We sell aquarium and small-pond equipment, and our customers ask for a large filter that they can clean without draining the tank. We need a three-tier trickle filter box: a pump in the tank feeds it, and the water returns by gravity.

1. Volume: 30,000 a year.
2. It stands free on a shelf above the tank, in a space 330 mm long, 220 mm deep and 400 mm high. Open water begins below the shelf's front edge. Pipes may reach 150 mm past the shelf's front edge and hang 100 mm below its surface.
3. Dry, with all its media, it weighs no more than 4 kg.
4. The pump delivers 400 to 800 L/h. Its hose ends in a G3/8 male tail. All of this water must return to the tank without a spill.
5. If the media clog, the surplus must still return to the tank, up to the pump's full flow.
6. It holds at least 3 litres of biological media. Those in the lowest tier stay under water when the pump stops.
7. There are two returns. Each can be shut by hand with the pump stopped, and shows from the front whether it is open. The control moves with 1.5 N m or less after weeks untouched, and survives 2 N m at the ends of its travel.
8. The owner can see that water is arriving.
9. The owner takes out and rinses the media without tools.
10. While running, it must not tip when a hand bears down on a control with 25 N.
11. The lowest tier carries 400 N spread round its rim, for stacking in our store.
12. Pipework takes standard 20 mm metric pipe in cement sockets to ISO 727, 16 mm deep, so that we can supply spares.
13. It works indoors in fresh water at 5 to 35 °C.

The maker is a plastics moulder with a small machine shop. Its moulds can't form threads; these are cut afterwards.

## Design

**What the water asks for**

The pump sets the main load case: 800 L/h, or 400 L/h through each return. Pressure is small, so the joints need to be tight rather than strong. The hard cases are a clogged sponge, a stopped pump and a hand on a valve. The long pipes in front also pull the weight towards the shelf's edge.

**Three crates instead of one tall box**

One box with shelves would need a core about 350 mm deep. At 0.6° of draft its wall would grow by 3.7 mm from rim to floor, and the lower media would be hard to reach. I choose three crates at a pitch of 116 mm, whose walls grow by only 1.2 mm, from 1.7 mm at the rim. With the lid, the stack measures 300 x 200 x 360 mm.

Each upper crate's foot stands 10 mm inside the rim below, with 1 mm of play a side at its top. Drips fall inside the next crate, so the tiers need no seal and lift apart by hand. Three upright ribs at each corner carry the stacking load. At 400 N each corner takes 100 N on about 55 mm² of rib, or 1.8 MPa.

The crates are polypropylene, which is light and unharmed by water. It can't be solvent-cemented to PVC, so the pipes can't be cemented to stubs moulded on the crate. Each pipe passes the wall in a threaded bulkhead with a gasket and a nut. The front wall is lined 1.5 mm thicker inside, because the pipes lever on it.

**Spreading 800 L/h over the media**

Water enters through a clear tube, with 50 mm in view, and a spray pipe with 24 holes of 3 mm. At 800 L/h the holes need about 0.24 m of head. Three sponges and a layer of wool catch the dirt. They are cut about 2 mm oversize, so that no water runs past them.

The upper two floors have 96 holes of 4 mm each. One hole passes about 12 L/h under 10 mm of water (0.6 x 12.6 mm² x 0.44 m/s), so a floor passes 1,150 L/h. The middle crate holds 1.9 litres of glass rings in a bag, and the bottom one 1.5 litres on a grid.

**Keeping the lowest bed wet**

An outlet in the floor would drain the bed whenever the pump stops. I put the two outlets 75 mm above the shelf and draw water from the grid through dip pipes. A full return leg would still siphon the crate down, so each outlet's bulkhead has a 3 mm vent on top, 85 mm above the shelf. Once air enters there, water drains no lower than the bottom of the port's bore, at 68 mm. The bed's top is at 56 mm.

At 400 L/h the 13.6 mm valve bore runs at 0.76 m/s, a velocity head of 30 mm. From vent to spout the water falls 154 mm. I estimate 440 L/h for each leg with the water at its vent, still to be tested.

**A surplus path that no valve can shut**

Joining the overflow to a return leg above its valve would save a pipe, but a shut valve would then block it. It therefore has its own pipe, which ends open 6 mm below the shelf's surface and in front of its edge. Its port's lower lip lies 41 mm below the top rim.

With water at the rim and air in the pipe, the port passes only about 280 L/h (0.6 x 159 mm² x 0.82 m/s). For more, the pipe must fill and draw. It then has 330 mm of fall against a velocity head of 100 mm at 800 L/h.

**Shutting a return by a quarter turn**

A gate valve needs a cut thread and several turns, and doesn't show its state. A ball valve turns 90° between stops, and its red wings lie along the pipe when it is open.

Two EPDM seats press the 22 mm ball with an estimated 50 N each. After weeks in water I assume friction of 0.5, which gives 2 x 50 N x 0.5 x 10 mm = 0.5 N m. With every size at its tight limit I estimate 1.1 N m.

At the stops, 2 N m puts 131 N on each of two lugs at a mean radius of 7.65 mm, or 19 MPa on 6.9 mm². The same torque tries to turn the whole leg in the crate's wall. A tongue on the outlet's flange takes it between two cheeks: 100 N at 20 mm, on 9 mm², or 11 MPa.

**Making 30,000 a year**

- Crates: moulded with four side slides, whose partings lie at the corner ribs. Change pins core the ports and drip holes.
- Lid and handle: two-plate moulds; the handle also needs a side core. The lid has one 1.8 mm wall, so that it shrinks evenly.
- Grid: moulded wholly in one half of its tool, with drafted bars and legs.
- PVC-U fittings, valve bodies, balls and stems: moulded with straight cores, so the sockets taper by 0.18°, from 20.25 mm at the mouth to 20.15 mm at the root.
- Bulkheads: moulded, then turned. The lathe cuts threads, gasket faces and O-ring grooves, which leaves no parting line under a seal.
- Nuts and hose collar: moulded with a plain hole, then sized and tapped.
- Pipes: sawn from 20 x 2 mm stock; the spray pipe is also drilled.
- Gaskets, sponge and wool: cut on steel-rule dies. The gaskets are silicone.
- Valve seats are pressed in EPDM; the spray pipe's soft cap is moulded in TPE.

O-rings, spring pins and glass rings are bought.

**Putting it together**

1. Put seat, stem and ball into each valve body, and cement on the bend that carries the second seat. Fit O-ring, handle and pin.
2. Lay the grid in the bottom crate. Cement each return leg, push it through the bottom crate's wall with its gasket, tighten the nut and test for leaks.
3. Push on the dip pipes, pour in the rings, add the middle crate and its bag.
4. Fill the top crate, fit its bulkheads and inlet, and stack it.
5. Push on the spray bar and the overflow, then lay on the lid.

**Check against the brief**

- Volume (1): not shown yet. The processes above suit 30,000 a year, but that means 120,000 bulkheads to turn and 150,000 nuts and collars to tap. The machine shop's hours for these must be worked out.
- Space (2): met. The stack is 300 x 200 x 360 mm. With the crate's front flange at the shelf's edge, the spouts reach 128 mm past it and hang 82.5 mm below its surface.
- Mass (3): met by estimate, at 3.3 kg, of which the rings are 1.0 kg.
- Pump flow (4): the G3/8 thread is met; with both valves open, the returns are to be tested. With one shut, the need is missed: the bottom crate has no overflow of its own, so a valve left shut while the pump runs can flood it. It must get an overflow to the tank that no valve can shut, for 800 L/h without having to fill.
- Clogged media (5): missed for the two lower crates, which have no overflow and spill if their rings clog; to be tested for the top one. Above 280 L/h it depends on the pipe filling before the water passes the rim. I estimate 850 L/h once it has filled, a thin margin. The upper two crates must each get a standpipe for the same flow into the crate below, at a cost of no more than 0.4 of the 3.4 litres of rings.
- Media (6): the volume is met, with 3.4 litres. The lowest bed keeps 12 mm of water over it only if the vents break the siphon: a test must show that 3 mm is enough, and the instructions must have the vents cleaned with the rings.
- Shut-off (7): position is met; torque is to be tested. The handle should yield from about 2.7 N m, a margin of only 1.35. Stem and ball begin to yield at about 1.5 N m, which is all that the control may take to move, so a seized valve must not be forced. Both pieces must be made stronger. With all sizes at their tight limit, the seats may narrow the bore to 12.9 mm.
- Sight of the water (8): met, by the 50 mm of clear tube in view at the front.
- Cleaning (9): met. The overflow and spray bar pull off by hand. The lowest rings are loose and have to be scooped out. The inlet hangs 13 mm below the top crate's foot, so on a table that crate stands about 4° off level.
- Tipping (10): met by estimate. Dry, it is centred 64 mm behind the foot's front edge, and 32 N x 64 / 122 mm = 17 N at a handle tips it. In use it weighs about 7 kg, and the water moves the centre back, so it takes at least 69 N x 64 / 122 mm = 36 N. The instructions must have the bottom crate filled before a handle is touched: 24 N of water, centred 84 mm behind the same edge, raises the dry box's 17 N to (32 N x 64 + 24 N x 84) / 122 mm = 33 N.
- Stacking (11): missed by estimate for a load that lasts; to be tested for a short one. A load on one corner is worse; I expect lasting yield of the rim from about 115 N. A corner's share is 100 N and polypropylene creeps, so a stack could fall: the rim's corners must be thickened, and the size worked out.
- Pipe sockets (12): met. Every socket takes 16 mm of pipe. The coupling is 34 mm long and the hose collar 27 mm; at 24 and 22 mm they would have room for sockets only 11 mm deep. Mouth and root stay clear of the standard's limits of 20.3 and 20.1 mm; a mouth of 20.4 mm, with more draft, would be 0.1 mm over.
- Water and temperature (13): met by the choice of materials. Fresh water harms none of them, and PVC-U, the first to soften, serves to about 60 °C against the 35 °C asked.

**Open points**

The model that follows lacks these changes:

- Overflow, standpipes, rim, and stronger stem and ball (still to be sized): they hold up its release.

design.py (build123d, millimetres) builds the pieces and their assembly, and ends with product, the parts list, where each made piece names the folder of its shop programs. Its other words: bodies: what moves as one, the first standing still; joins: how the copies of a body hold; joints: a tree, each at 0 in the pose drawn; holds_by: the pair that keeps a setting, or hand, or load; loose: taken away before the rest moves; stops: copies that meet at the end of a range; order: each copy with the way it comes from, and how far; show: about six seconds of the product at work; edge: stands at a table's edge; in_place: wound, tied or threaded where it sits; carries: the load of its use; yearly: how many are made in a year; spec: the ratings, loads, sizes and flows of such a product.

FILE: design.py
"""Three-tier trickle filter: stacking crates, 20 mm plumbing and two ball valves."""
from math import radians, tan

from build123d import *


# Lid and crates
LENGTH, WIDTH, HEIGHT = 300, 200, 360
LID_H, LID_R, LID_WALL = 15, 14, 1.8  # top, panel and skirt have one wall, so that the lid shrinks evenly
LAND_Z, LAND_INSET, LAND_W = 13, 7, 1  # a low land under the lid lies on the crate's rim
PANEL_INSET, PANEL_DEPTH, PANEL_R, PANEL_DRAFT = 18, 4, 8, 20  # sunk panel, which sheds spray back into the crate
NOTCH_PITCH, NOTCH = 40, (8, 14, 0.5)
CRATE_L, CRATE_W, CRATE_R = 295, 195, 12
TIER, FOOT, FOOT_PLAY = 116, 10, 1
CRATE_H = FOOT + TIER
WALL, CORE_DRAFT = 1.7, 0.6  # the wall thickens from the rim down
FLOOR, FLOOR_RIB, FLOOR_PITCH, FLOOR_RIBS, SPRUE_D = 2.2, 5, 40, (7, 3), 4.5  # ribbed floor
FLOOR_Z = FLOOR_RIB + FLOOR
LINING, LINING_Z = 1.5, 112  # the front wall is thicker inside, where the pipes lever on it
FLANGE, RIB, RIB_DEPTH, RIB_TAPER = 2.2, 1.6, 10, 0.2
TUB_L, TUB_W, TUB_R = CRATE_L - 2 * RIB_DEPTH, CRATE_W - 2 * RIB_DEPTH, 7
FOOT_L, FOOT_W, INNER_R = TUB_L - 2 * (WALL + FOOT_PLAY), TUB_W - 2 * (WALL + FOOT_PLAY), TUB_R - WALL
RIB_X, RIB_Y, CROSS_Z = 110, 66, CRATE_H - 28
GRIP_Y, GRIP_H = 24, 12  # short ribs under the rim, at the ends
CLIP, CLIP_L, CLIP_H, CLIP_GAP, CLIP_Z, TAB_L = 2, 22, 7, 8, FOOT + 4, 12
SLOT, SLOT_X, SLOT_Y = (8, 3), 52, 20
DRIP_D, DRIP_PITCH, DRIPS = 4, 20, (12, 8)

# Pipe and fittings: 20 x 2 PVC-U pipe in cement sockets to ISO 727
PIPE, BORE = 20, 16
SOCKET, SOCKET_ROOT, SOCKET_MOUTH = 16, 20.15, 20.25  # drafted between the standard's limits of 20.1 and 20.3
END_PLAY = 1  # an elbow's sockets are so much deeper, so that its mouth meets the bulkhead
FITTING, THROAT, EDGE, TAPER = 25, 18, 0.5, 0.6
ELBOW_LEG, ELBOW_R, HEEL_D = 28, 13, 19
STOP = ELBOW_LEG - SOCKET
SLEEVE_D, SLEEVE_L, SPOUT_L, SPOUT_BORE, STEP, CAP_L = 26, 40, 22, 22.5, 2.5, 19
COLLAR_L, COUPLING_L, COUPLING_Z = 27, 34, 68
INLET_THREAD, INLET_PITCH = 16.66, 1.337  # G3/8 to ISO 228, for the barbed tail on which the pump's 12/16 hose is clamped
CAP_GRIP, CAP_BEAD = 1, 0.4  # the soft spray cap stretches on to its pipe, and pulls off for cleaning
UPPER_X, UPPER_Z, LOWER_X, LOWER_Z = 82, 324, 40, 75
TOP_PORTS = [(x, UPPER_Z - 2 * TIER) for x in (-UPPER_X, UPPER_X)]
BOTTOM_PORTS = [(x, LOWER_Z) for x in (-LOWER_X, LOWER_X)]
SIGHT_L, DROP_L = 82, 90
STUB_L, DIP_L = 2 * SOCKET, 41
OVERFLOW_L = UPPER_Z - STOP - (COUPLING_Z + COUPLING_L - SOCKET)
SPRAY_L, JET_D, JET_PITCH, JETS = 180, 3, 12, 12
RING_CORD, GLAND_W, GLAND_DEPTH = 1.5, 2, 1.15  # all O-rings are greased with silicone and squeezed about 20%

# Bulkheads
THREAD, PITCH, SHANK_L, RUN_OUT, SHOULDER = 22, 1.5, 20, 4.5, 2.5  # M22 x 1.5
SHANK_D = THREAD - 0.04  # class 6g
SHANK_FLATS, PORT_PLAY = 20.2, 0.3  # two flats key the upper shanks in their ports
PORT_MOUTH = 1  # shank and port are round so far into the wall
SPIGOT, SPIGOT_BORE, SPIGOT_RING, GROOVE_D, GROOVE_Z = 19.9, 15, 17.5, 17.8, 6  # push fit in a 20 socket, on an O-ring
GROOVE_FLANK = 4  # the groove's sides lean out by so many degrees
TOOTH, TOOTH_L = 3, 2.5  # two teeth in its sleeve keep the spray bar level
OUTLET_D, OUTLET_T, OUTLET_L, BEAD_D, BEAD_L = 36, 3, 29, 28, 3.5
POCKET_D = 32.4  # the outlet's flange lands on a rim, inside which the gasket fills 85% of the room
TONGUE, TONGUE_TO, CHEEK = 6, 21.5, (3, 6)  # a tongue on the flange's left, between two cheeks, takes the handle's torque
VENT_D, VENT_NECK = 3, 6  # breaks the outlet's siphon, so that the media bed stays wet
GASKET_D, GASKET_BORE, GASKET_T, GASKET_SET = 29, 21.5, 2, 1.6  # 70 Shore A; drawn free, the nut squeezes it 20%
NUT_D, NUT_AF, NUT_H, NUT_RIM = 34, 28, 12, 2.5  # eight turns: stronger than the hollow shank

# Valves: the origin is the ball's centre, the stem points to -y
VALVE_D, VALVE_LEG, VALVE_RISE, VALVE_TOP, VALVE_STOP = 29, 57, 29, 13, 13.5
BELT, BULGE, RIM_T = 3.5, 10.5, 2  # the body swells round the ball: a belt between two cones
BEND_D, BEND_R, BEND_WALL, INLET_L = 21, 13, 2, 31
BALL_D, WAY_D, BALL_PLAY = 22, 13.6, 0.2
CHAMBER_D = BALL_D + 2 * BALL_PLAY
GATE_SINK = 0.8  # the ball's gate lies on a flat, so that its vestige touches nothing
SEAT_D, SEAT_LIP, SEAT_BACK, SEAT_SQUEEZE = 19, 6.8, 11, 0.4
SEAT_T = 3.2  # 50 Shore A; it bears on a narrow band, and has room to swell in its recess
SEAT_FACE = SEAT_BACK - SEAT_T
STEM_D, STEM_L, STEM_CORE, STEM_END, KEY, KEY_PLAY = 9, 27, 3, 2, 7, 0.2
TANG, TANG_L, TANG_FROM, JOURNAL_FROM = 6, 12.6, 8.1, 11.1
PIN_D, PIN_L, PIN_WALL, PIN_FREE, PIN_AT = 2, 14, 0.2, 2.4, 24.5  # ISO 13337 spring pin
NECK_D, NECK_L = 19, 18
GLAND_D, GLAND_FROM = STEM_D + 2 * GLAND_DEPTH, 15
GLAND_TO = GLAND_FROM + GLAND_W
QUARTER_TURN = 90  # clockwise, from open to shut
LUG_D, LUG_BORE, LUG_H, LUG_ARC = 17.6, 13, 3.5, 60
NOSE_D, DOG_D, DOG_ARC = 12.6, 19.2, 180 - LUG_ARC - QUARTER_TURN
HUB_D, HUB_FROM, HUB_TO, BOSS_D, BOSS_FROM, SHELL = 22, 18.5, 31, 13.6, 22, 1.8
WING_L, WING_ROOT, WING_TIP, WING_FROM, WING_TO = 60, 8.5, 5.8, 23, 30.5
WING_WALL, HOLLOW_L = 2.1, 42

# Media. Pads, bag and bed are porous, but drawn solid
GRID_L, GRID_W, GRID_T, GRID_BAR, GRID_CELLS = 258, 162, 4, 2, (16, 10)
LEG_D, LEG_H, LEG_PITCH = 4, 10, (80, 64)
WOOL, SPONGE, PAD_R = (272, 170, 10), (272, 170, 10), 5  # cut oversize, so that no water runs past them
BAG, BED = (266, 165, 45), (268, 166, 35)  # both reach from wall to wall

ON_FLOOR = (Align.CENTER, Align.CENTER, Align.MIN)


def narrowed(diameter, depth):
    """Radius at the tip of a drafted core."""
    return diameter / 2 - depth * tan(radians(TAPER))


def make_ledge(z, thickness, below, above):
    """A plate out to the crate's edge, drafted for the side slides."""
    with BuildPart() as ledge:
        with BuildSketch(Plane.XY.offset(z)) as edge:
            RectangleRounded(CRATE_L, CRATE_W, CRATE_R)
        extrude(amount=thickness)
        for level, rise in ((z, -below), (z + thickness, above)):
            if rise:
                with BuildSketch(Plane.XY.offset(level)):
                    add(edge.sketch_local)
                with BuildSketch(Plane.XY.offset(level + rise)):
                    RectangleRounded(TUB_L - WALL, TUB_W - WALL, TUB_R)
                loft(ruled=True)
    return ledge.part


def drain_slots():
    """Slots that let spilt water off the lower flange."""
    with BuildPart() as slots:
        with BuildSketch(Plane.XY.offset(FOOT)):
            with GridLocations(2 * SLOT_X, CRATE_W - RIB_DEPTH, 2, 2):
                SlotOverall(*SLOT)
            with GridLocations(CRATE_L - RIB_DEPTH, 2 * SLOT_Y, 2, 2):
                SlotOverall(*SLOT, rotation=90)
        extrude(amount=FLANGE + RIB_TAPER)
    return slots.part


def make_crate(grips=True):
    """The moulding of all three tiers, without its holes; the white one has no grip ribs."""
    with BuildPart() as crate:
        # cross ribs, at the corners only
        add(make_ledge(CROSS_Z, RIB, RIB_TAPER, RIB_TAPER))
        Box(2 * RIB_X, WIDTH, CRATE_H, align=ON_FLOOR, mode=Mode.SUBTRACT)
        Box(LENGTH, 2 * RIB_Y, CRATE_H, align=ON_FLOOR, mode=Mode.SUBTRACT)
        # three upright ribs at each corner
        with BuildSketch(Plane.XY.offset(FOOT)):
            with Locations(Pos(RIB_X, TUB_W / 2), Pos(TUB_L / 2, RIB_Y) * Rot(Z=-90)):
                Trapezoid(RIB + 2 * RIB_TAPER, RIB_DEPTH, 89, align=(Align.CENTER, Align.MIN))
            with Locations((TUB_L / 2, TUB_W / 2)):
                Rectangle(3 * RIB_DEPTH, RIB, rotation=45)
            mirror(about=Plane.XZ)
            mirror(about=Plane.YZ)
            RectangleRounded(CRATE_L, CRATE_W, CRATE_R, mode=Mode.INTERSECT)
            RectangleRounded(TUB_L, TUB_W, TUB_R)
        extrude(amount=TIER)
        add(make_ledge(FOOT, FLANGE, 0, RIB_TAPER))
        add(make_ledge(CRATE_H - FLANGE, FLANGE, RIB_TAPER, 0))
        if grips:
            with BuildSketch(Plane.XY.offset(CRATE_H)):
                with Locations(*[Pos(s * TUB_L / 2, y) * Rot(Z=-90 * s) for s in (1, -1) for y in (GRIP_Y, -GRIP_Y)]):
                    Trapezoid(RIB + 2 * RIB_TAPER, RIB_DEPTH, 89, align=(Align.CENTER, Align.MIN))
            extrude(amount=-GRIP_H)
        # label clips: two corners and a middle tab on each side
        for plane, reach, span in ((Plane.XZ, TUB_W / 2, RIB_X), (Plane.YZ, TUB_L / 2, RIB_Y)):
            with BuildSketch(plane):
                with Locations((span - CLIP_GAP - CLIP_L, CLIP_Z)):
                    Rectangle(CLIP_L, RIB, align=Align.MIN)
                    Rectangle(RIB, CLIP_H, align=Align.MIN)
                mirror(about=Plane.YZ)
                with Locations((0, CLIP_Z)):
                    Rectangle(TAB_L, 2 * RIB, align=(Align.CENTER, Align.MIN))
            extrude(amount=reach + CLIP, both=True)
        add(drain_slots(), mode=Mode.SUBTRACT)
        # foot, which stands inside the rim below
        with BuildSketch(Plane.XY.offset(FOOT)):
            RectangleRounded(FOOT_L, FOOT_W, INNER_R)
        extrude(amount=-FOOT, taper=2)
        with BuildSketch():
            RectangleRounded(FOOT_L - 2.5 * FLANGE, FOOT_W - 2.5 * FLANGE, INNER_R - FLANGE)
            with GridLocations(FLOOR_PITCH, 0, FLOOR_RIBS[0], 1):
                Rectangle(RIB, WIDTH, mode=Mode.SUBTRACT)
            with GridLocations(0, FLOOR_PITCH, 1, FLOOR_RIBS[1]):
                Rectangle(LENGTH, RIB, mode=Mode.SUBTRACT)
        add(extrude(amount=FLOOR_RIB, taper=1, mode=Mode.PRIVATE), mode=Mode.SUBTRACT)
        Cone(SPRUE_D / 2, SPRUE_D / 2 + RIB_TAPER, FLOOR_RIB, align=ON_FLOOR)
        # the room inside, narrower where the front wall is lined
        for lining, bottom in ((0, LINING_Z), (LINING, FOOT + FLANGE)):
            with BuildSketch(Plane.XY.offset(CRATE_H)), Locations((0, lining / 2)):
                RectangleRounded(TUB_L - 2 * WALL, TUB_W - 2 * WALL - lining, INNER_R)
            extrude(amount=bottom - CRATE_H, taper=CORE_DRAFT, mode=Mode.SUBTRACT)
        with BuildSketch(Plane.XY.offset(FOOT + FLANGE)):
            RectangleRounded(FOOT_L - 2 * FLANGE, FOOT_W - 2 * FLANGE, INNER_R - FLANGE)
        extrude(amount=FLOOR_Z - FOOT - FLANGE, taper=2, mode=Mode.SUBTRACT)
        fillet(crate.faces().filter_by(Plane.XY).sort_by_distance((0, 0, FLOOR_Z))[0].edges(), 1.2)
    return crate.part


def pierced(blank, ports=(), flats=False, drips=False):
    """The ports of a tier lie at one height."""
    with BuildPart() as crate:
        add(blank)
        if ports:
            with BuildSketch(Plane.XZ):
                with Locations(*ports):
                    Circle((THREAD + PORT_PLAY) / 2)
                if flats:
                    with Locations((0, ports[0][1])):
                        Rectangle(LENGTH, SHANK_FLATS + PORT_PLAY, mode=Mode.INTERSECT)
            extrude(amount=WIDTH / 2, mode=Mode.SUBTRACT)
            if flats:
                with BuildSketch(Plane.XZ.offset(TUB_W / 2)), Locations(*ports):
                    Circle((THREAD + PORT_PLAY) / 2)
                extrude(amount=-PORT_MOUTH, mode=Mode.SUBTRACT)
        if drips:
            with BuildSketch(), GridLocations(DRIP_PITCH, DRIP_PITCH, *DRIPS):
                Circle(DRIP_D / 2)
            extrude(amount=FLOOR_Z, mode=Mode.SUBTRACT)
    return crate.part


def make_sump():
    """The crate with a seat for each outlet's flange: a rim round the gasket and two cheeks beside it."""
    wall = Plane.XZ.offset(TUB_W / 2)
    with BuildPart() as crate:
        add(make_crate())
        with BuildSketch(wall), Locations(*BOTTOM_PORTS):
            Circle(OUTLET_D / 2)
            Circle(POCKET_D / 2, mode=Mode.SUBTRACT)
        extrude(amount=GASKET_SET)
        with BuildSketch(wall), Locations(*BOTTOM_PORTS), Locations((CHEEK[0] / 2 - TONGUE_TO, 0)):
            with GridLocations(0, TONGUE + KEY_PLAY / 2 + CHEEK[1], 1, 2):
                Rectangle(*CHEEK)
        extrude(amount=GASKET_SET + OUTLET_T, taper=TAPER)
    return crate.part


def make_top_crate():
    return pierced(make_crate(), TOP_PORTS, flats=True, drips=True)


def make_middle_crate():
    return pierced(make_crate(grips=False), drips=True)


def make_bottom_crate():
    return pierced(make_sump(), BOTTOM_PORTS)


def make_lid():
    with BuildPart() as lid:
        with BuildSketch():
            RectangleRounded(LENGTH, WIDTH, LID_R)
        extrude(amount=LID_H, taper=1)
        fillet(lid.edges().group_by(Axis.Z)[-1], 2)
        with BuildSketch():
            RectangleRounded(LENGTH - 2 * LID_WALL, WIDTH - 2 * LID_WALL, LID_R - LID_WALL)
        extrude(amount=LID_H - LID_WALL, taper=1, mode=Mode.SUBTRACT)
        fillet(lid.faces().filter_by(Plane.XY).sort_by(Axis.Z)[1].edges(), 0.5)
        slope_wall = LID_WALL * tan(radians(45 - PANEL_DRAFT / 2))
        for z, wall, mode in ((LID_H - LID_WALL, slope_wall, Mode.ADD), (LID_H, 0, Mode.SUBTRACT)):
            with BuildSketch(Plane.XY.offset(z)):
                RectangleRounded(LENGTH - 2 * (PANEL_INSET - wall), WIDTH - 2 * (PANEL_INSET - wall), PANEL_R + wall)
            extrude(amount=-PANEL_DEPTH, taper=PANEL_DRAFT, mode=mode)
            fillet([e for e in lid.edges(Select.LAST) if abs(e.tangent_at().Z) < 0.1], 1)
        with BuildSketch(Plane.XY.offset(LAND_Z)):
            RectangleRounded(LENGTH - 2 * LAND_INSET, WIDTH - 2 * LAND_INSET, LID_R - LAND_INSET)
            offset(amount=-LAND_W, mode=Mode.SUBTRACT)
        extrude(amount=LID_H - LID_WALL - LAND_Z)
        with Locations((0, 0, LID_H - NOTCH[2])), GridLocations(LENGTH - NOTCH[0], NOTCH_PITCH, 2, 2):
            Box(*NOTCH, align=ON_FLOOR, mode=Mode.SUBTRACT)
    return lid.part


def turned(*points):
    """A body of revolution about z, from (radius, z) points."""
    with BuildPart() as body:
        with BuildSketch(Plane.XZ):
            Polygon(*points, align=None)
        revolve(axis=Axis.Z)
    return body.part


def make_socket(tighter=0.0, depth=SOCKET):
    """The room for a pipe's end: mouth at z = 0, with a lead-in."""
    mouth, root = (SOCKET_MOUTH - tighter) / 2, (SOCKET_ROOT - tighter) / 2
    return turned((0, 0), (mouth + EDGE, 0), (mouth, EDGE), (root, depth), (0, depth))


def make_bend(diameter, radius, down, back):
    """A round bar that comes up from -z and turns to +y; its axes cross at the origin."""
    with BuildPart() as bend:
        with BuildLine(Plane.YZ):
            FilletPolyline((0, -down), (0, 0), (back, 0), radius=radius)
        with BuildSketch(Plane.XY.offset(-down)):
            Circle(diameter / 2)
        sweep()
    return bend.part


def make_core(plane, diameter, length):
    """The room that a drafted core pin leaves."""
    with BuildPart() as core:
        with BuildSketch(plane):
            Circle(diameter / 2)
        extrude(amount=length, taper=TAPER)
    return core.part


def make_waterway(heel_d, radius, down, down_d, back, back_d):
    """A bend's bore as two straight cores leave it, rounded at the heel only."""
    with BuildPart() as way:
        add(make_core(Plane.XY.offset(-down), down_d, down))
        add(make_core(Plane.XZ.offset(-back), back_d, back + heel_d / 2))
        add(make_bend(heel_d, radius, down + SOCKET, back + SOCKET), mode=Mode.INTERSECT)
    return way.part


def make_elbow():
    """Sockets open to -z and +y."""
    with BuildPart() as elbow:
        add(make_bend(FITTING, ELBOW_R, ELBOW_LEG, ELBOW_LEG))
        chamfer([elbow.edges().sort_by(Axis.Z)[0], elbow.edges().sort_by(Axis.Y)[-1]], EDGE)
        add(make_waterway(HEEL_D, ELBOW_R, STOP, THROAT - 1, STOP, THROAT), mode=Mode.SUBTRACT)
        with Locations(Plane.XY.offset(-ELBOW_LEG), Plane.XZ.offset(-ELBOW_LEG)):
            add(make_socket(depth=SOCKET + END_PLAY), mode=Mode.SUBTRACT)
    return elbow.part


def make_adaptor(length, mouth):
    """Its mouth at z = 0, a spigot from z = length."""
    step, tip = length - STEP, length + SOCKET
    with BuildPart() as adaptor:
        Cylinder(SLEEVE_D / 2, length, align=ON_FLOOR)
        chamfer(adaptor.edges().filter_by(GeomType.CIRCLE), 2 * EDGE)
        Cylinder(PIPE / 2, tip, align=ON_FLOOR)
        add(mouth, mode=Mode.SUBTRACT)
        add(turned((0, SOCKET), (THROAT / 2, SOCKET), (narrowed(THROAT, step - SOCKET), step),
                   (narrowed(BORE, tip - step), step), (BORE / 2, tip), (0, tip)), mode=Mode.SUBTRACT)
    return adaptor.part


def make_sleeve():
    """Pushes on the inlet's bulkhead and carries the spray bar."""
    with BuildPart() as sleeve:
        add(make_adaptor(SLEEVE_L, make_socket()))
        with BuildSketch(Plane.XY.offset(SOCKET)):
            Rectangle(TOOTH, PIPE + 2)
            Circle(THROAT / 2, mode=Mode.SUBTRACT)
        extrude(amount=-TOOTH_L)
    return sleeve.part


def make_spout():
    return make_adaptor(SPOUT_L, make_core(Plane.XY, SPOUT_BORE, SOCKET))


def make_coupling():
    """Joins the overflow pipe to the drop pipe below it."""
    with BuildPart() as coupling:
        Cylinder(FITTING / 2, COUPLING_L, align=ON_FLOOR)
        chamfer(coupling.edges().filter_by(GeomType.CIRCLE), EDGE)
        Hole(THROAT / 2)
        with Locations(Plane.XY, Plane.YX.offset(-COUPLING_L)):
            add(make_socket(), mode=Mode.SUBTRACT)
    return coupling.part


def make_cup(length, socket):
    """Mouth at z = 0."""
    with BuildPart() as cup:
        with BuildSketch():
            Circle(FITTING / 2)
        extrude(amount=length, taper=TAPER)
        fillet(cup.edges().sort_by(Axis.Z)[-1], 1.2)
        add(socket, mode=Mode.SUBTRACT)
    return cup.part


def make_cap():
    """A bead inside bites on the spray pipe."""
    with BuildPart() as cap:
        add(make_cup(CAP_L, make_socket(CAP_GRIP)))
        with Locations((0, 0, SOCKET / 2)):
            Torus((SOCKET_MOUTH - CAP_GRIP) / 2 + CAP_BEAD, 2 * CAP_BEAD)
    return cap.part


def make_hose_collar(bore=INLET_THREAD):
    """A female adaptor: the hose tail screws in, and its washer seals on the flat end."""
    with BuildPart() as collar:
        add(make_cup(COLLAR_L, make_socket()))
        Hole(bore / 2)
    return collar.part


def make_spigot(length):
    """A solid push-fit end with its O-ring's groove; the tip is at z = length."""
    with BuildPart() as spigot:
        Cylinder(SPIGOT / 2, length, align=ON_FLOOR)
        chamfer(spigot.edges().sort_by(Axis.Z)[-1], EDGE)
        with BuildSketch(Plane.XZ), Locations(Pos(GROOVE_D / 2, length - GROOVE_Z - GLAND_W / 2) * Rot(Z=-90)):
            Trapezoid(GLAND_W, GLAND_W, 90 + GROOVE_FLANK, align=(Align.CENTER, Align.MIN))
        revolve(axis=Axis.Z, mode=Mode.SUBTRACT)
    return spigot.part


def make_shank(spigot_l):
    """What passes through the wall, from z = 0 down: the thread, then a spigot."""
    with BuildPart() as shank:
        add(turned((0, 0), (SHANK_D / 2, 0), (SHANK_D / 2, 1 - SHANK_L), (SPIGOT / 2, -SHANK_L), (0, -SHANK_L)))
        with Locations(Plane.YX.offset(SHANK_L)):
            add(make_spigot(spigot_l))
        add(make_core(Plane.XY.offset(-SHANK_L - spigot_l), SPIGOT_BORE, SHANK_L + spigot_l), mode=Mode.SUBTRACT)
    return shank.part


def shank_flats():
    """They begin inside the wall, and leave a round neck for the gasket."""
    with BuildPart() as flats:
        with BuildSketch(Plane.XY.offset(PORT_PLAY - PORT_MOUTH - GASKET_SET)):
            Circle(SLEEVE_D / 2)
            Rectangle(SLEEVE_D, SHANK_FLATS, mode=Mode.SUBTRACT)
        extrude(amount=-SHANK_L)
    return flats.part

def make_bulkhead(notches=True):
    """For the upper ports, which lie above the water. The shoulder bears on the gasket at z = 0."""
    outer, inner = SHOULDER + SOCKET, -SHANK_L - SOCKET
    with BuildPart() as bulkhead:
        add(make_shank(SOCKET))
        add(shank_flats(), mode=Mode.SUBTRACT)
        add(turned((0, 0), (SLEEVE_D / 2, 0), (SLEEVE_D / 2, SHOULDER - 0.2), (SPIGOT / 2, SHOULDER), (0, SHOULDER)))
        with Locations((0, 0, SHOULDER)):
            add(make_spigot(SOCKET))
        add(make_core(Plane.YX.offset(-outer), SPIGOT_BORE, outer), mode=Mode.SUBTRACT)
        if notches:  # for the teeth of the spray bar's sleeve
            with Locations((0, 0, inner)):
                Box(TOOTH + KEY_PLAY, SLEEVE_D, TOOTH_L + EDGE, align=ON_FLOOR, mode=Mode.SUBTRACT)
    return bulkhead.part

def make_outlet_bulkhead(vent=True):
    """For the wet ports. The flange covers the gasket at z = 0; +y is up."""
    bead, root = OUTLET_T + BEAD_L, OUTLET_L - SOCKET
    with BuildPart() as bulkhead:
        add(turned((0, 0), (OUTLET_D / 2, 0), (OUTLET_D / 2, OUTLET_T - EDGE), (BEAD_D / 2, OUTLET_T), (BEAD_D / 2, bead - EDGE),
                   (SLEEVE_D / 2, bead), (SLEEVE_D / 2, OUTLET_L - EDGE), (SLEEVE_D / 2 - EDGE, OUTLET_L), (0, OUTLET_L)))
        Box(TONGUE_TO, TONGUE, OUTLET_T, align=(Align.MAX, Align.CENTER, Align.MIN))
        with Locations(Plane.YX.offset(-OUTLET_L)):
            add(make_socket(), mode=Mode.SUBTRACT)
        add(make_core(Plane.YX.offset(-root), THROAT, root - OUTLET_T), mode=Mode.SUBTRACT)
        Hole(SPIGOT_BORE / 2)
        add(make_shank(VENT_NECK + SOCKET))
        if vent:
            with Locations(Plane.ZX.shift_origin((0, 0, -SHANK_L - VENT_NECK / 2))):
                Cylinder(VENT_D / 2, PIPE, align=ON_FLOOR, mode=Mode.SUBTRACT)
    return bulkhead.part


def make_gasket():
    with BuildPart() as gasket:
        Cylinder(GASKET_D / 2, GASKET_T, align=ON_FLOOR)
        Hole(GASKET_BORE / 2)
    return gasket.part


def make_nut(bore=THREAD):
    with BuildPart() as nut:
        Cylinder(NUT_D / 2, NUT_RIM, align=ON_FLOOR)
        with BuildSketch(Plane.XY.offset(NUT_RIM)) as hexagon:
            RegularPolygon(NUT_AF / 2, 6, major_radius=False)
            fillet(hexagon.vertices(), 3)
        extrude(amount=NUT_H - NUT_RIM, taper=1)
        Hole(bore / 2)
    return nut.part


def make_pipe(length):
    with BuildPart() as pipe:
        Cylinder(PIPE / 2, length, align=ON_FLOOR)
        Hole(BORE / 2)
    return pipe.part


def make_overflow_pipe():
    return make_pipe(OVERFLOW_L)


def make_stub_pipe():
    return make_pipe(STUB_L)


def make_dip_pipe():
    """Draws the water from under the grid, so that it must sink through the media bed."""
    return make_pipe(DIP_L)


def make_sight_tube():
    return make_pipe(SIGHT_L)


def make_drop_pipe():
    return make_pipe(DROP_L)


def make_spray_pipe():
    """Two rows of jets, a quarter turn apart."""
    with BuildPart() as pipe:
        add(make_pipe(SPRAY_L))
        with BuildSketch(Plane.YZ, Plane.XZ), Locations((0, SPRAY_L / 2)), GridLocations(0, JET_PITCH, 1, JETS):
            Circle(JET_D / 2)
        extrude(amount=PIPE / 2, mode=Mode.SUBTRACT)
    return pipe.part


def make_chamber():
    """The room in the valve's body for the lower seat and the ball, open at the top."""
    with BuildPart() as chamber:
        with BuildSketch(Plane.XZ):
            Circle(CHAMBER_D / 2)
            Rectangle(CHAMBER_D, CHAMBER_D, align=(Align.MIN, Align.MAX), mode=Mode.INTERSECT)
            Rectangle(SEAT_D / 2, SEAT_BACK, align=(Align.MIN, Align.MAX))
            Polygon((0, 0), (CHAMBER_D / 2, 0), (narrowed(CHAMBER_D, -VALVE_TOP), VALVE_TOP), (0, VALVE_TOP), align=None)
        revolve(axis=Axis.Z)
    return chamber.part


def sectors(outer, inner, start, arc):
    """Two sectors of a ring, opposite each other."""
    with BuildSketch() as pair:
        with PolarLocations(0, 2, start):
            Polygon((0, 0), (outer, 0), Vector(outer, 0).rotate(Axis.Z, arc), align=None)
        Circle(outer / 2, mode=Mode.INTERSECT)
        Circle(inner / 2, mode=Mode.SUBTRACT)
    return pair.sketch


def make_valve_body():
    """Seat, stem and ball go in from above, and the bend closes it."""
    outlet = VALVE_STOP + SOCKET
    with BuildPart() as body:
        add(turned((0, -outlet), (FITTING / 2, -outlet), (FITTING / 2, -BULGE), (VALVE_D / 2, -BELT), (VALVE_D / 2, BELT),
                   (SLEEVE_D / 2, BULGE), (SLEEVE_D / 2, VALVE_TOP), (0, VALVE_TOP)))
        chamfer(body.edges().sort_by(Axis.Z)[0], EDGE)
        # neck, and two lugs that stop the handle's dogs
        with BuildSketch(Plane.XZ):
            Circle(NECK_D / 2)
        extrude(amount=NECK_L)
        with BuildSketch(Plane.XZ.offset(NECK_L)):
            add(sectors(LUG_D, LUG_BORE, 90 + DOG_ARC / 2, LUG_ARC))
        extrude(amount=LUG_H, taper=TAPER)
        # the stem's bore, and the O-ring's gland with its lead-in
        journal, gland = (STEM_D + BALL_PLAY) / 2, GLAND_D / 2
        with Locations(Plane.XZ):
            add(turned((0, 0), (journal, 0), (journal, GLAND_FROM), (gland, GLAND_FROM), (gland, GLAND_TO),
                       (gland + 0.4, NECK_L), (0, NECK_L)), mode=Mode.SUBTRACT)
        add(make_chamber(), mode=Mode.SUBTRACT)
        Hole(WAY_D / 2)
        with Locations((0, 0, -outlet)):
            add(make_socket(), mode=Mode.SUBTRACT)
    return body.part


def make_valve_bend():
    """Its spigot carries the upper seat; cemented home on its rim, it squeezes both seats on the ball."""
    inlet = Plane((0, VALVE_LEG, VALVE_RISE), z_dir=(0, -1, 0))
    rim, throat = VALVE_TOP + RIM_T, INLET_L - SOCKET - STEP
    with BuildPart() as bend:
        with Locations(inlet):
            Cylinder(FITTING / 2, INLET_L, align=ON_FLOOR)
        chamfer(bend.edges().sort_by(Axis.Y)[0], 3 * EDGE)
        chamfer(bend.edges().sort_by(Axis.Y)[-1], EDGE)
        add(turned((SEAT_D / 2, SEAT_LIP), (CHAMBER_D / 2, SEAT_LIP), (CHAMBER_D / 2, VALVE_TOP), (SLEEVE_D / 2, VALVE_TOP),
                   (SLEEVE_D / 2, rim - 2 * EDGE), (BEND_D / 2 + EDGE, rim), (0, rim), (0, SEAT_BACK), (SEAT_D / 2, SEAT_BACK)))
        with Locations((0, 0, VALVE_RISE)):
            add(make_bend(BEND_D, BEND_R, VALVE_RISE - VALVE_TOP, VALVE_LEG - SOCKET))
            add(make_waterway(BEND_D - 2 * BEND_WALL, BEND_R, VALVE_RISE - SEAT_BACK, WAY_D, VALVE_LEG - SOCKET - throat, BORE), mode=Mode.SUBTRACT)
        add(make_core(inlet.offset(SOCKET), THROAT, throat), mode=Mode.SUBTRACT)
        with Locations(inlet):
            add(make_socket(), mode=Mode.SUBTRACT)
    return bend.part


def stem_key(play=0.0):
    """The square on the stem's end."""
    with BuildSketch() as key:
        Circle((STEM_D - EDGE + play) / 2)
        Rectangle(KEY + play, KEY + play, rotation=45, mode=Mode.INTERSECT)
    return key.sketch


def stem_hollow():
    """Cored from the tang's side, and closed below the cross hole."""
    return make_core(Plane.XY.offset(TANG_FROM), STEM_CORE, PIN_AT - PIN_D / 2 - STEM_END - TANG_FROM)


def make_stem():
    """Its axis is z, measured from the ball's centre. The tang is longer than the neck's bore, so it can't come out."""
    with BuildPart() as stem:
        with BuildSketch(Plane.XY.offset(TANG_FROM)):
            Circle(TANG_L / 2)
            Rectangle(TANG, BALL_D, mode=Mode.INTERSECT)
        extrude(amount=BALL_D / 2)
        Sphere(BALL_D / 2, rotation=(0, 90, 0), mode=Mode.INTERSECT)
        with BuildSketch(Plane.XY.offset(TANG_FROM)):
            Circle(STEM_D / 2)
            Rectangle(TANG, BALL_D, mode=Mode.INTERSECT)
        extrude(amount=JOURNAL_FROM - TANG_FROM)
        add(make_core(Plane.XY.offset(JOURNAL_FROM), STEM_D, BOSS_FROM - JOURNAL_FROM))
        with BuildSketch(Plane.XY.offset(BOSS_FROM)):
            add(stem_key())
        extrude(amount=STEM_L - BOSS_FROM, taper=TAPER)
        add(stem_hollow(), mode=Mode.SUBTRACT)
        with Locations(Plane((0, 0, PIN_AT), z_dir=(1, 0, 0))):
            Hole(PIN_D / 2)
    return stem.part


def ball_slot():
    """Takes the stem's tang. It runs along the bore, so that the ball drops on to it."""
    with BuildPart() as slot:
        with BuildSketch(Plane.XZ.offset(TANG_FROM - KEY_PLAY / 2)):
            Rectangle(TANG + KEY_PLAY, BALL_D)
        extrude(amount=2 * BALL_D)
    return slot.part


def make_ball():
    """Drawn open; it runs in silicone grease, and its bore's edges are rounded to spare the seats."""
    with BuildPart() as ball:
        Sphere(BALL_D / 2)
        Hole(WAY_D / 2)
        fillet([ball.edges().sort_by(Axis.Z)[end] for end in (0, -1)], 0.3)
        add(ball_slot(), mode=Mode.SUBTRACT)
        split(bisect_by=Plane.XZ.offset(GATE_SINK - BALL_D / 2))  # the gate's flat, opposite the slot
    return ball.part


def make_seat():
    """The upper seat, drawn free: the ball presses into its cup."""
    with BuildPart() as seat:
        with Locations((0, 0, SEAT_FACE)):
            Cylinder(SEAT_D / 2, SEAT_T, align=ON_FLOOR)
        Sphere(BALL_D / 2 - SEAT_SQUEEZE, mode=Mode.SUBTRACT)
        Hole(WAY_D / 2)
    return seat.part


def make_o_ring(bore=STEM_D):
    with BuildPart() as ring:
        Torus((bore + RING_CORD) / 2, RING_CORD / 2)
    return ring.part


def make_pin():
    """Drawn closed, as it sits in the stem."""
    with BuildPart() as pin:
        Cylinder(PIN_D / 2, PIN_L)
        Hole(PIN_D / 2 - PIN_WALL)
        Box(PIN_D, PIN_WALL, PIN_L, align=(Align.MIN, Align.CENTER, Align.CENTER), mode=Mode.SUBTRACT)
    return pin.part


def wings(inset=0.0):
    with BuildSketch() as plan:
        root, tip, end = WING_ROOT / 2 - inset, WING_TIP / 2 - inset, (WING_L - WING_TIP) / 2
        Polygon((root, 0), (tip, end), (-tip, end), (-root, 0), align=None)
        with Locations((0, end)):
            Circle(tip)
        mirror(about=Plane.XZ)
    return plan.sketch


def make_handle():
    """The stem's axis is z, measured from the ball's centre."""
    back = Plane.XY.offset(WING_FROM)
    with BuildPart() as handle:
        add(turned((0, HUB_FROM), (HUB_D / 2 - 0.3, HUB_FROM), (HUB_D / 2, WING_FROM), (HUB_D / 2 - 0.5, HUB_TO), (0, HUB_TO)))
        fillet(handle.edges().sort_by(Axis.Z)[-1], 1.5)
        with BuildPart() as wing:
            with BuildSketch(back):
                add(wings())
            extrude(amount=WING_TO - WING_FROM, taper=1.5)
            fillet(wing.edges().group_by(Axis.Z)[-1], 2.4)
        # hollows, two dogs, the keyed boss whose nose keeps the O-ring in, and the pin's way in from the left
        with BuildSketch(back):
            add(wings(inset=WING_WALL))
            Circle(HUB_D / 2, mode=Mode.SUBTRACT)
            Rectangle(WING_ROOT, HOLLOW_L, mode=Mode.INTERSECT)
        extrude(amount=WING_TO - WING_FROM - WING_WALL, taper=1.5, mode=Mode.SUBTRACT)
        with BuildSketch(Plane.XY.offset(HUB_FROM)):
            Circle(HUB_D / 2 - SHELL)
        extrude(amount=HUB_TO - HUB_FROM - SHELL, taper=1.5, mode=Mode.SUBTRACT)
        with BuildSketch(Plane.XY.offset(HUB_FROM)):
            add(sectors(DOG_D, STEM_D, 90 - DOG_ARC / 2, DOG_ARC))
            Circle(NOSE_D / 2)
        extrude(amount=HUB_TO - HUB_FROM - SHELL, taper=-TAPER)
        with BuildSketch(Plane.XY.offset(BOSS_FROM)):
            Circle(BOSS_D / 2)
        extrude(amount=HUB_TO - BOSS_FROM - SHELL, taper=-TAPER)
        with Locations((0, 0, GLAND_TO)):
            Cylinder((GLAND_D - BALL_PLAY) / 2, HUB_FROM - GLAND_TO, align=ON_FLOOR)
        add(make_core(Plane.XY.offset(GLAND_TO), STEM_D + BALL_PLAY / 2, BOSS_FROM - GLAND_TO), mode=Mode.SUBTRACT)
        with BuildSketch(Plane.XY.offset(BOSS_FROM)):
            add(stem_key(KEY_PLAY))
        extrude(amount=HUB_TO - BOSS_FROM - SHELL, taper=TAPER, mode=Mode.SUBTRACT)
        with Locations(Plane((0, 0, PIN_AT), z_dir=(1, 0, 0)).offset(PIN_L / 2 + EDGE)):
            Cylinder(PIN_FREE / 2, HUB_D, align=(Align.CENTER, Align.CENTER, Align.MAX), mode=Mode.SUBTRACT)
    return handle.part


def make_grid():
    """Keeps the media off the floor and its holes; its top is z = 0."""
    pitch = (GRID_L - GRID_BAR) / GRID_CELLS[0]
    with BuildPart() as grid:
        with BuildSketch():
            RectangleRounded(GRID_L, GRID_W, 3)
        extrude(amount=-GRID_T, taper=2)
        with BuildSketch():
            Rectangle(pitch - GRID_BAR, pitch - GRID_BAR)
        cell = extrude(amount=-GRID_T, taper=-2, mode=Mode.PRIVATE)
        with GridLocations(pitch, pitch, *GRID_CELLS):
            add(cell, mode=Mode.SUBTRACT)
        with BuildSketch(), GridLocations(*LEG_PITCH, 3, 3):
            Circle(LEG_D / 2)
        extrude(amount=-GRID_T - LEG_H, taper=2)
    return grid.part


def make_pad(length, width, thickness):
    with BuildPart() as pad:
        with BuildSketch():
            RectangleRounded(length, width, PAD_R)
        extrude(amount=thickness)
    return pad.part


def make_wool():
    return make_pad(*WOOL)


def make_sponge():
    return make_pad(*SPONGE)


def make_media_bag():
    with BuildPart() as bag:
        Box(*BAG, align=ON_FLOOR)
        fillet(bag.edges(), 15)
    return bag.part


def make_media_bed():
    """Loose rings, poured on the grid round the two dip pipes."""
    with BuildPart() as bed:
        with BuildSketch():
            RectangleRounded(*BED[:2], PAD_R)
            with Locations((0, DIP_Y - MEDIA_Y)), GridLocations(2 * LOWER_X, 0, 2, 1):
                Circle(SLEEVE_D / 2, mode=Mode.SUBTRACT)
        extrude(amount=BED[2])
    return bed.part


# Places. The spouts hang lowest, at z = 0; the stack's foot is on a shelf above them.
SPOUT_Z = SLEEVE_D / 2
VALVE_Z = SPOUT_Z + STOP + DROP_L + VALVE_STOP
OUTLET_Z = VALVE_Z + VALVE_RISE
SHELF_Z = OUTLET_Z - LOWER_Z
INLET_Z = SHELF_Z + UPPER_Z
BOTTOM_Z, MIDDLE_Z, TOP_Z = TIERS = [SHELF_Z + k * TIER for k in range(3)]
TAIL_Z = SHELF_Z + COUPLING_Z + SOCKET - DROP_L
SIGHT_Z = INLET_Z - STOP - SIGHT_L
GRID_Z = FLOOR_Z + LEG_H + GRID_T
WALL_Y = -TUB_W / 2
SHOULDER_Y = WALL_Y - GASKET_SET
RISER_Y = SHOULDER_Y - SHOULDER - ELBOW_LEG
VALVE_Y = SHOULDER_Y - OUTLET_L - VALVE_LEG
SPOUT_Y = VALVE_Y - ELBOW_LEG - SPOUT_L
FEED_Y = SHOULDER_Y + SHANK_L
SPRAY_Y = FEED_Y + SLEEVE_L + ELBOW_LEG
DIP_Y = FEED_Y + VENT_NECK + ELBOW_LEG
MEDIA_Y = LINING / 2
RING_AT = SOCKET - GROOVE_Z - GLAND_W / 2  # from a socket's mouth
OUTLETS_X = (-LOWER_X, LOWER_X)
LOWER_PORTS = [(x, OUTLET_Z) for x in OUTLETS_X]
UPPER_PORTS = [(-UPPER_X, INLET_Z), (UPPER_X, INLET_Z)]
VALVES = [Pos(x, VALVE_Y, VALVE_Z) for x in OUTLETS_X]
SPONGES = [f"Filter sponge-{n}" for n in (1, 2, 3)]
PADS = ["Filter wool-1", *SPONGES]
OUT, IN = Rot(X=90), Rot(X=-90)


def nut_y(z):
    """The drafted face of the wall's lining, under the nut's rim."""
    return WALL_Y + WALL + LINING + (CRATE_H - (z - SHELF_Z - NUT_D / 2) % TIER) * tan(radians(CORE_DRAFT))


if __name__ == "__main__":
    bulkhead, outlet, gasket, nut, elbow = make_bulkhead(), make_outlet_bulkhead(), make_gasket(), make_nut(), make_elbow()
    body, bend, ball, stem, seat = make_valve_body(), make_valve_bend(), make_ball(), make_stem(), make_seat()
    stem_ring, spigot_ring, handle, pin = make_o_ring(), make_o_ring(SPIGOT_RING), make_handle(), make_pin()
    stub, dip, drop, spout, grid, sponge = make_stub_pipe(), make_dip_pipe(), make_drop_pipe(), make_spout(), make_grid(), make_sponge()
    assembly = Compound(children=[
        Pos(Z=BOTTOM_Z) * make_bottom_crate(),  # Bottom crate-1
        Pos(Z=MIDDLE_Z) * make_middle_crate(),  # Middle crate-1
        Pos(Z=TOP_Z) * make_top_crate(),  # Top crate-1
        Pos(Z=SHELF_Z + HEIGHT - LID_H) * make_lid(),  # Lid-1
        *[Pos(x, SHOULDER_Y, z) * OUT * outlet for x, z in LOWER_PORTS],  # Outlet bulkhead
        *[Pos(x, SHOULDER_Y, z) * OUT * bulkhead for x, z in UPPER_PORTS],  # Bulkhead
        *[Pos(x, WALL_Y, z) * OUT * gasket for x, z in LOWER_PORTS + UPPER_PORTS],  # Gasket
        *[Pos(x, nut_y(z), z) * IN * nut for x, z in LOWER_PORTS + UPPER_PORTS],  # Bulkhead nut
        *[Pos(x, SHOULDER_Y - OUTLET_L + SOCKET, z) * OUT * stub for x, z in LOWER_PORTS],  # Stub pipe
        *[place * bend for place in VALVES],  # Valve bend
        *[place * body for place in VALVES],  # Valve body
        *[place * ball for place in VALVES],  # Valve ball
        *[place * OUT * stem for place in VALVES],  # Valve stem
        *[place * Rot(X=turn) * seat for place in VALVES for turn in (0, 180)],  # Valve seat
        *[place * OUT * Pos(Z=GLAND_FROM + RING_CORD / 2) * stem_ring for place in VALVES],  # Stem O-ring
        *[place * OUT * handle for place in VALVES],  # Valve handle
        *[place * Pos(Y=-PIN_AT) * Rot(Y=90) * pin for place in VALVES],  # Handle pin
        *[place * Pos(Z=-VALVE_STOP - DROP_L) * drop for place in VALVES],  # Drop pipe
        *[Pos(x, VALVE_Y, SPOUT_Z) * Rot(X=180) * elbow for x in OUTLETS_X],  # Elbow
        *[Pos(x, SPOUT_Y, SPOUT_Z) * IN * spout for x in OUTLETS_X],  # Spout
        *[Pos(x, RISER_Y, z) * elbow for x, z in UPPER_PORTS],  # Elbow
        Pos(-UPPER_X, RISER_Y + ELBOW_LEG - RING_AT, INLET_Z) * OUT * spigot_ring,  # Overflow O-ring-1
        Pos(-UPPER_X, RISER_Y, INLET_Z - STOP - OVERFLOW_L) * make_overflow_pipe(),  # Overflow pipe-1
        Pos(-UPPER_X, RISER_Y, SHELF_Z + COUPLING_Z) * make_coupling(),  # Coupling-1
        # the overflow runs on down behind the left valve and ends open, so that no valve can shut it
        Pos(-UPPER_X, RISER_Y, TAIL_Z) * drop,  # Drop pipe-3
        Pos(UPPER_X, RISER_Y, SIGHT_Z) * make_sight_tube(),  # Sight tube-1
        Pos(UPPER_X, RISER_Y, SIGHT_Z + SOCKET) * Rot(X=180) * make_hose_collar(),  # Hose collar-1
        *[Pos(x, FEED_Y + VENT_NECK + RING_AT, z) * OUT * spigot_ring for x, z in LOWER_PORTS],  # Spigot O-ring
        *[Pos(x, DIP_Y, z) * Rot(Z=180) * elbow for x, z in LOWER_PORTS],  # Elbow
        *[Pos(x, DIP_Y, z - STOP - DIP_L) * dip for x, z in LOWER_PORTS],  # Dip pipe
        Pos(UPPER_X, FEED_Y + RING_AT, INLET_Z) * OUT * spigot_ring,  # Spigot O-ring-3
        Pos(UPPER_X, FEED_Y, INLET_Z) * IN * make_sleeve(),  # Sleeve-1
        Pos(UPPER_X, SPRAY_Y, INLET_Z) * Rot(Y=90) * Rot(Z=180) * elbow,  # Elbow-7
        Pos(UPPER_X - STOP, SPRAY_Y, INLET_Z) * Rot(Y=-90) * Rot(Z=-135) * make_spray_pipe(),  # Spray pipe-1
        Pos(UPPER_X - STOP - SPRAY_L + SOCKET, SPRAY_Y, INLET_Z) * Rot(Y=-90) * make_cap(),  # Spray cap-1
        *[Pos(Z=z + GRID_Z) * grid for z in (BOTTOM_Z, TOP_Z)],  # Grid
        Pos(0, MEDIA_Y, BOTTOM_Z + GRID_Z) * make_media_bed(),  # Media bed-1
        Pos(0, MEDIA_Y, MIDDLE_Z + FLOOR_Z) * make_media_bag(),  # Media bag-1
        Pos(0, MEDIA_Y, TOP_Z + GRID_Z) * make_wool(),  # Filter wool-1
        *[Pos(0, MEDIA_Y, TOP_Z + GRID_Z + WOOL[2] + k * SPONGE[2]) * sponge for k in range(len(SPONGES))],  # Filter sponge
    ])


def made(folder, material, finish, **more):
    return {"folder": folder, "material": material, "finish": finish, **more}


def thread(male, start, end, d=THREAD, pitch=PITCH):
    return [{"male": male, "d": d, "pitch": pitch, "from": [0, 0, start], "to": [0, 0, end]}]


def put(*copies, way=(0, 0, 1), travel=40):
    return {"put": list(copies), "from": list(way), "travel": travel}


def group(name, first, *steps):
    return {"group": name, "steps": [{"put": [first]}, *steps]}


def pushed_on(name):
    """Lowered into its crate, then pushed forward on to its spigot."""
    return {"put": [f"@{name}"], "path": [[0, 20, 0], [0, 0, CRATE_H]]}

def outlet_steps(n):
    return [group(f"leg {n}", f"Valve body-{n}", put(f"Valve seat-{2 * n}"),
                  {"put": [f"Valve stem-{n}"], "path": [[0, 17, 0], [0, 0, 30]]}, put(f"Valve ball-{n}"),
                  group(f"bend {n}", f"Valve bend-{n}", put(f"Valve seat-{2 * n - 1}", way=DOWN)), put(f"@bend {n}"),
                  put(f"Stem O-ring-{n}", way=FRONT), put(f"Valve handle-{n}", way=FRONT), put(f"Handle pin-{n}", way=LEFT),
                  put(f"Drop pipe-{n}", way=DOWN), put(f"Elbow-{n}", way=DOWN), put(f"Spout-{n}", way=FRONT),
                  put(f"Stub pipe-{n}", way=BACK), put(f"Outlet bulkhead-{n}", way=BACK), put(f"Gasket-{n}", way=BACK, travel=50)),
            put(f"@leg {n}", way=FRONT, travel=60), put(f"Bulkhead nut-{n}", way=BACK), put(f"Spigot O-ring-{n}", way=BACK),
            group(f"pick-up {n}", f"Elbow-{n + 4}", put(f"Dip pipe-{n}", way=DOWN)), pushed_on(f"pick-up {n}")]

def port_steps(n):
    return [group(f"port {n}", f"Bulkhead-{n}", put(f"Gasket-{n + 2}", way=BACK)),
            put(f"@port {n}", way=FRONT), put(f"Bulkhead nut-{n + 2}", way=BACK, travel=35)]


OCHRE, BLACK = "#b87410 plastic", "black plastic"
FRONT, BACK, LEFT, DOWN = (0, -1, 0), (0, 1, 0), (-1, 0, 0), (0, 0, -1)
SIDES = {1: ("left", -LOWER_X), 2: ("right", LOWER_X)}
# Each run is cemented. Legs and inlet come off by their nuts; overflow, spray bar and pick-ups pull off by hand.
LEGS = [[f"{piece}-{n}" for piece in ("Outlet bulkhead", "Stub pipe", "Valve bend", "Valve body", "Drop pipe", "Elbow", "Spout")] for n in SIDES]
PICK_UPS = [[f"Elbow-{n + 4}", f"Dip pipe-{n}"] for n in SIDES]
INLET = ["Hose collar-1", "Sight tube-1", "Elbow-4", "Bulkhead-2"]
OVERFLOW = ["Elbow-3", "Overflow pipe-1", "Coupling-1", "Drop pipe-3"]
SPRAY_BAR = ["Sleeve-1", "Elbow-7", "Spray pipe-1"]
LAID = [("Grid-1", "Bottom crate-1"), ("Media bed-1", "Grid-1"), ("Media bag-1", "Middle crate-1"), ("Grid-2", "Top crate-1")]
TOP_TIER = ["Top crate-1", "Grid-2", *PADS, *INLET, "Bulkhead-1", "Overflow O-ring-1", "Spigot O-ring-3",
            *[f"{piece}-{n}" for piece in ("Gasket", "Bulkhead nut") for n in (3, 4)]]
LIFTS = [("middle tier", "bottom tier"), ("top tier", "middle tier"), ("lid", "top tier")]
PULLS = [("overflow", -UPPER_X, FRONT), ("spray bar", UPPER_X, BACK)]
SHANK_THREAD = thread(True, -RUN_OUT, -SHANK_L)
SPIGOT_O_RING = {"bought": f"ORING {SPIGOT_RING}x{RING_CORD}", "material": "rubber EPDM"}

product = {
    "name": "Three-tier aquarium filter box",
    "yearly": 30000,
    "pieces": {
        "Bottom crate": made("bottom_crate", "PP", BLACK),
        "Middle crate": made("middle_crate", "PP", "white plastic"),
        "Top crate": made("top_crate", "PP", OCHRE),
        "Lid": made("lid", "PP", OCHRE),
        "Outlet bulkhead": made("outlet_bulkhead", "PVC", BLACK, threads=SHANK_THREAD),
        "Bulkhead": made("bulkhead", "PVC", BLACK, threads=SHANK_THREAD),
        "Gasket": made("gasket", "silicone", "clear"),
        "Bulkhead nut": made("nut", "PVC", BLACK, threads=thread(False, 0, NUT_H)),
        "Stub pipe": made("stub_pipe", "PVC", BLACK),
        "Valve bend": made("valve_bend", "PVC", BLACK),
        "Valve body": made("valve_body", "PVC", BLACK),
        "Valve ball": made("ball", "PVC", "white plastic"),
        "Valve stem": made("stem", "PVC", "white plastic"),
        "Valve seat": made("seat", "rubber EPDM", "black rubber"),
        "Stem O-ring": {"bought": f"ORING {STEM_D}x{RING_CORD}", "material": "rubber EPDM"},
        "Valve handle": made("handle", "PVC", "#e01820 plastic"),
        "Handle pin": {"bought": f"light spring pin {PIN_D} x {PIN_L}, ISO 13337", "material": "stainless spring steel 301"},
        "Drop pipe": made("drop_pipe", "PVC", BLACK),
        "Elbow": made("elbow", "PVC", BLACK),
        "Spout": made("spout", "PVC", BLACK),
        "Overflow O-ring": SPIGOT_O_RING,
        "Overflow pipe": made("overflow_pipe", "PVC", BLACK),
        "Coupling": made("coupling", "PVC", BLACK),
        "Sight tube": made("sight_tube", "PVC", "clear"),
        "Hose collar": made("hose_collar", "PVC", BLACK, threads=thread(False, SOCKET, COLLAR_L, INLET_THREAD, INLET_PITCH)),
        "Spigot O-ring": SPIGOT_O_RING,
        "Dip pipe": made("dip_pipe", "PVC", BLACK),
        "Sleeve": made("sleeve", "PVC", BLACK),
        "Spray pipe": made("spray_pipe", "PVC", BLACK),
        "Spray cap": made("cap", "TPE", "black rubber"),
        "Grid": made("grid", "PP", BLACK),
        "Media bed": {"bought": "loose sintered glass filter rings 17 x 17, 1.5 litres", "material": "glass", "finish": "#e8dcc4 fabric", "grams": 435},
        "Media bag": {"bought": "mesh bag of sintered glass filter rings, 1.9 litres", "material": "glass", "finish": "#e8dcc4 fabric", "grams": 550},
        "Filter wool": made("wool", "felt", "white felt"),  # polyester wadding
        "Filter sponge": made("sponge", "foam", "blue foam"),
    },
    "bodies": {"bottom tier": ["Bottom crate-1"], "middle tier": ["Middle crate-1", "Media bag-1"], "top tier": TOP_TIER, "lid": ["Lid-1"],
               "overflow": OVERFLOW, "spray bar": [*SPRAY_BAR, "Spray cap-1"],
               **{f"{side} ball": [f"{piece}-{n}" for piece in ("Valve ball", "Valve stem", "Valve handle", "Handle pin")] for n, (side, x) in SIDES.items()}},
    "joins": [*[[a, b, "glue"] for run in (*LEGS, *PICK_UPS, INLET, OVERFLOW, SPRAY_BAR) for a, b in zip(run, run[1:])],
              *[[a, b, "rests"] for a, b in LAID], *[[pad, "Top crate-1", "press"] for pad in PADS],
              ["Spray cap-1", "Spray pipe-1", "press"],
              *[[f"Spigot O-ring-{n}", f"Elbow-{n + 4}", "press"] for n in SIDES],
              *[[f"Handle pin-{n}", f"Valve stem-{n}", "press"] for n in SIDES]],
    "joints": [*[{"name": upper, "type": "slide", "on": lower, "moves": upper, "at": [0, 0, CRATE_H + z], "axis": [0, 0, 1], "range": [0, 60], "loose": True}
                 for z, (upper, lower) in zip(TIERS, LIFTS)],
               *[{"name": name, "type": "slide", "on": "top tier", "moves": name, "at": [x, WALL_Y, INLET_Z], "axis": way, "range": [0, 25], "loose": True}
                 for name, x, way in PULLS],
               *[{"name": f"{side} valve", "type": "hinge", "on": "bottom tier", "moves": f"{side} ball", "at": [x, VALVE_Y, VALVE_Z], "axis": [0, 1, 0],
                  "range": [0, QUARTER_TURN], "holds_by": [f"Valve seat-{2 * n}", f"Valve ball-{n}"]} for n, (side, x) in SIDES.items()]],
    "stops": [{"joint": f"{side} valve", "at": at, "between": [f"Valve handle-{n}", f"Valve body-{n}"]} for n, (side, x) in SIDES.items() for at in (0, QUARTER_TURN)],
    "order": [
        {"put": ["Bottom crate-1"]}, put("Grid-1", travel=CRATE_H), *outlet_steps(1), *outlet_steps(2),
        {"put": ["Media bed-1"], "in_place": "poured"},
        put("Middle crate-1"), put("Media bag-1", travel=CRATE_H),
        group("top tier", "Top crate-1", *[put(copy, travel=CRATE_H) for copy in ("Grid-2", *PADS)],
              *port_steps(1), *port_steps(2), put("Overflow O-ring-1", way=FRONT), put("Spigot O-ring-3", way=BACK),
              put("Elbow-4", way=FRONT), put("Sight tube-1", way=DOWN), put("Hose collar-1", way=DOWN)),
        put("@top tier"),
        group("spray bar", "Spray pipe-1", put("Spray cap-1", way=LEFT), put("Elbow-7", way=(1, 0, 0)), put("Sleeve-1", way=FRONT)), pushed_on("spray bar"),
        group("overflow", OVERFLOW[0], *[put(copy, way=DOWN) for copy in OVERFLOW[1:]]), put("@overflow", way=FRONT),
        put("Lid-1"),
    ],
    "show": [{"move": {"left valve": QUARTER_TURN, "right valve": QUARTER_TURN}, "seconds": 1.2},
             {"move": {"lid": 60, "overflow": 25, "spray bar": 25}, "seconds": 1},
             {"move": {"top tier": 50, "middle tier": 50}, "seconds": 1},
             {"move": {"top tier": 0, "middle tier": 0}, "seconds": 1},
             {"move": {"lid": 0, "overflow": 0, "spray bar": 0}, "seconds": 1},
             {"move": {"left valve": 0, "right valve": 0}, "seconds": 1.2}],
    "carries": [{"on": ["Top crate-1"], "newtons": 40}],  # flooded to the overflow
    "edge": [0, -1, CRATE_W / 2],  # it stands free on the shelf; outlets and overflow hang past the edge, over the tank
    "spec": {
        "size": [LENGTH, None, None],
        "mates": [["Hose collar-1", "G3/8"]],
        "work": [{"drive": f"{side} valve", "by": "hand", "out": f"{side} valve", "travel": QUARTER_TURN} for side, x in SIDES.values()],
        "loads": [{"joint": "left valve", "newton_metres": 2},  # the right one is the same
                  {"on": "Bottom crate-1", "newtons": 100, "way": DOWN, "at": [TUB_L / 2, TUB_W / 2, SHELF_Z + CRATE_H]}],  # a quarter of the 400 N stacking load, on one corner for all four
        "flows": [
            *[{"of": "water", "bar": 0.05, "in": [x, DIP_Y, BOTTOM_Z + GRID_Z + 3], "out": [x, SPOUT_Y + 2, SPOUT_Z],
               "open": {f"{side} valve": 0}, "shut": {f"{side} valve": QUARTER_TURN}, "bore": 13} for side, x in SIDES.values()],
            {"of": "water", "bar": 0.05, "in": [UPPER_X, RISER_Y, SIGHT_Z + SOCKET - COLLAR_L + 2], "out": [0, SPRAY_Y, INLET_Z], "bore": 12},  # and on through jets, media and drip holes
            {"of": "water", "bar": 0.05, "in": [-UPPER_X, FEED_Y + SOCKET - 5, INLET_Z], "out": [-UPPER_X, RISER_Y, TAIL_Z + 2], "bore": 13},
        ],
    },
}
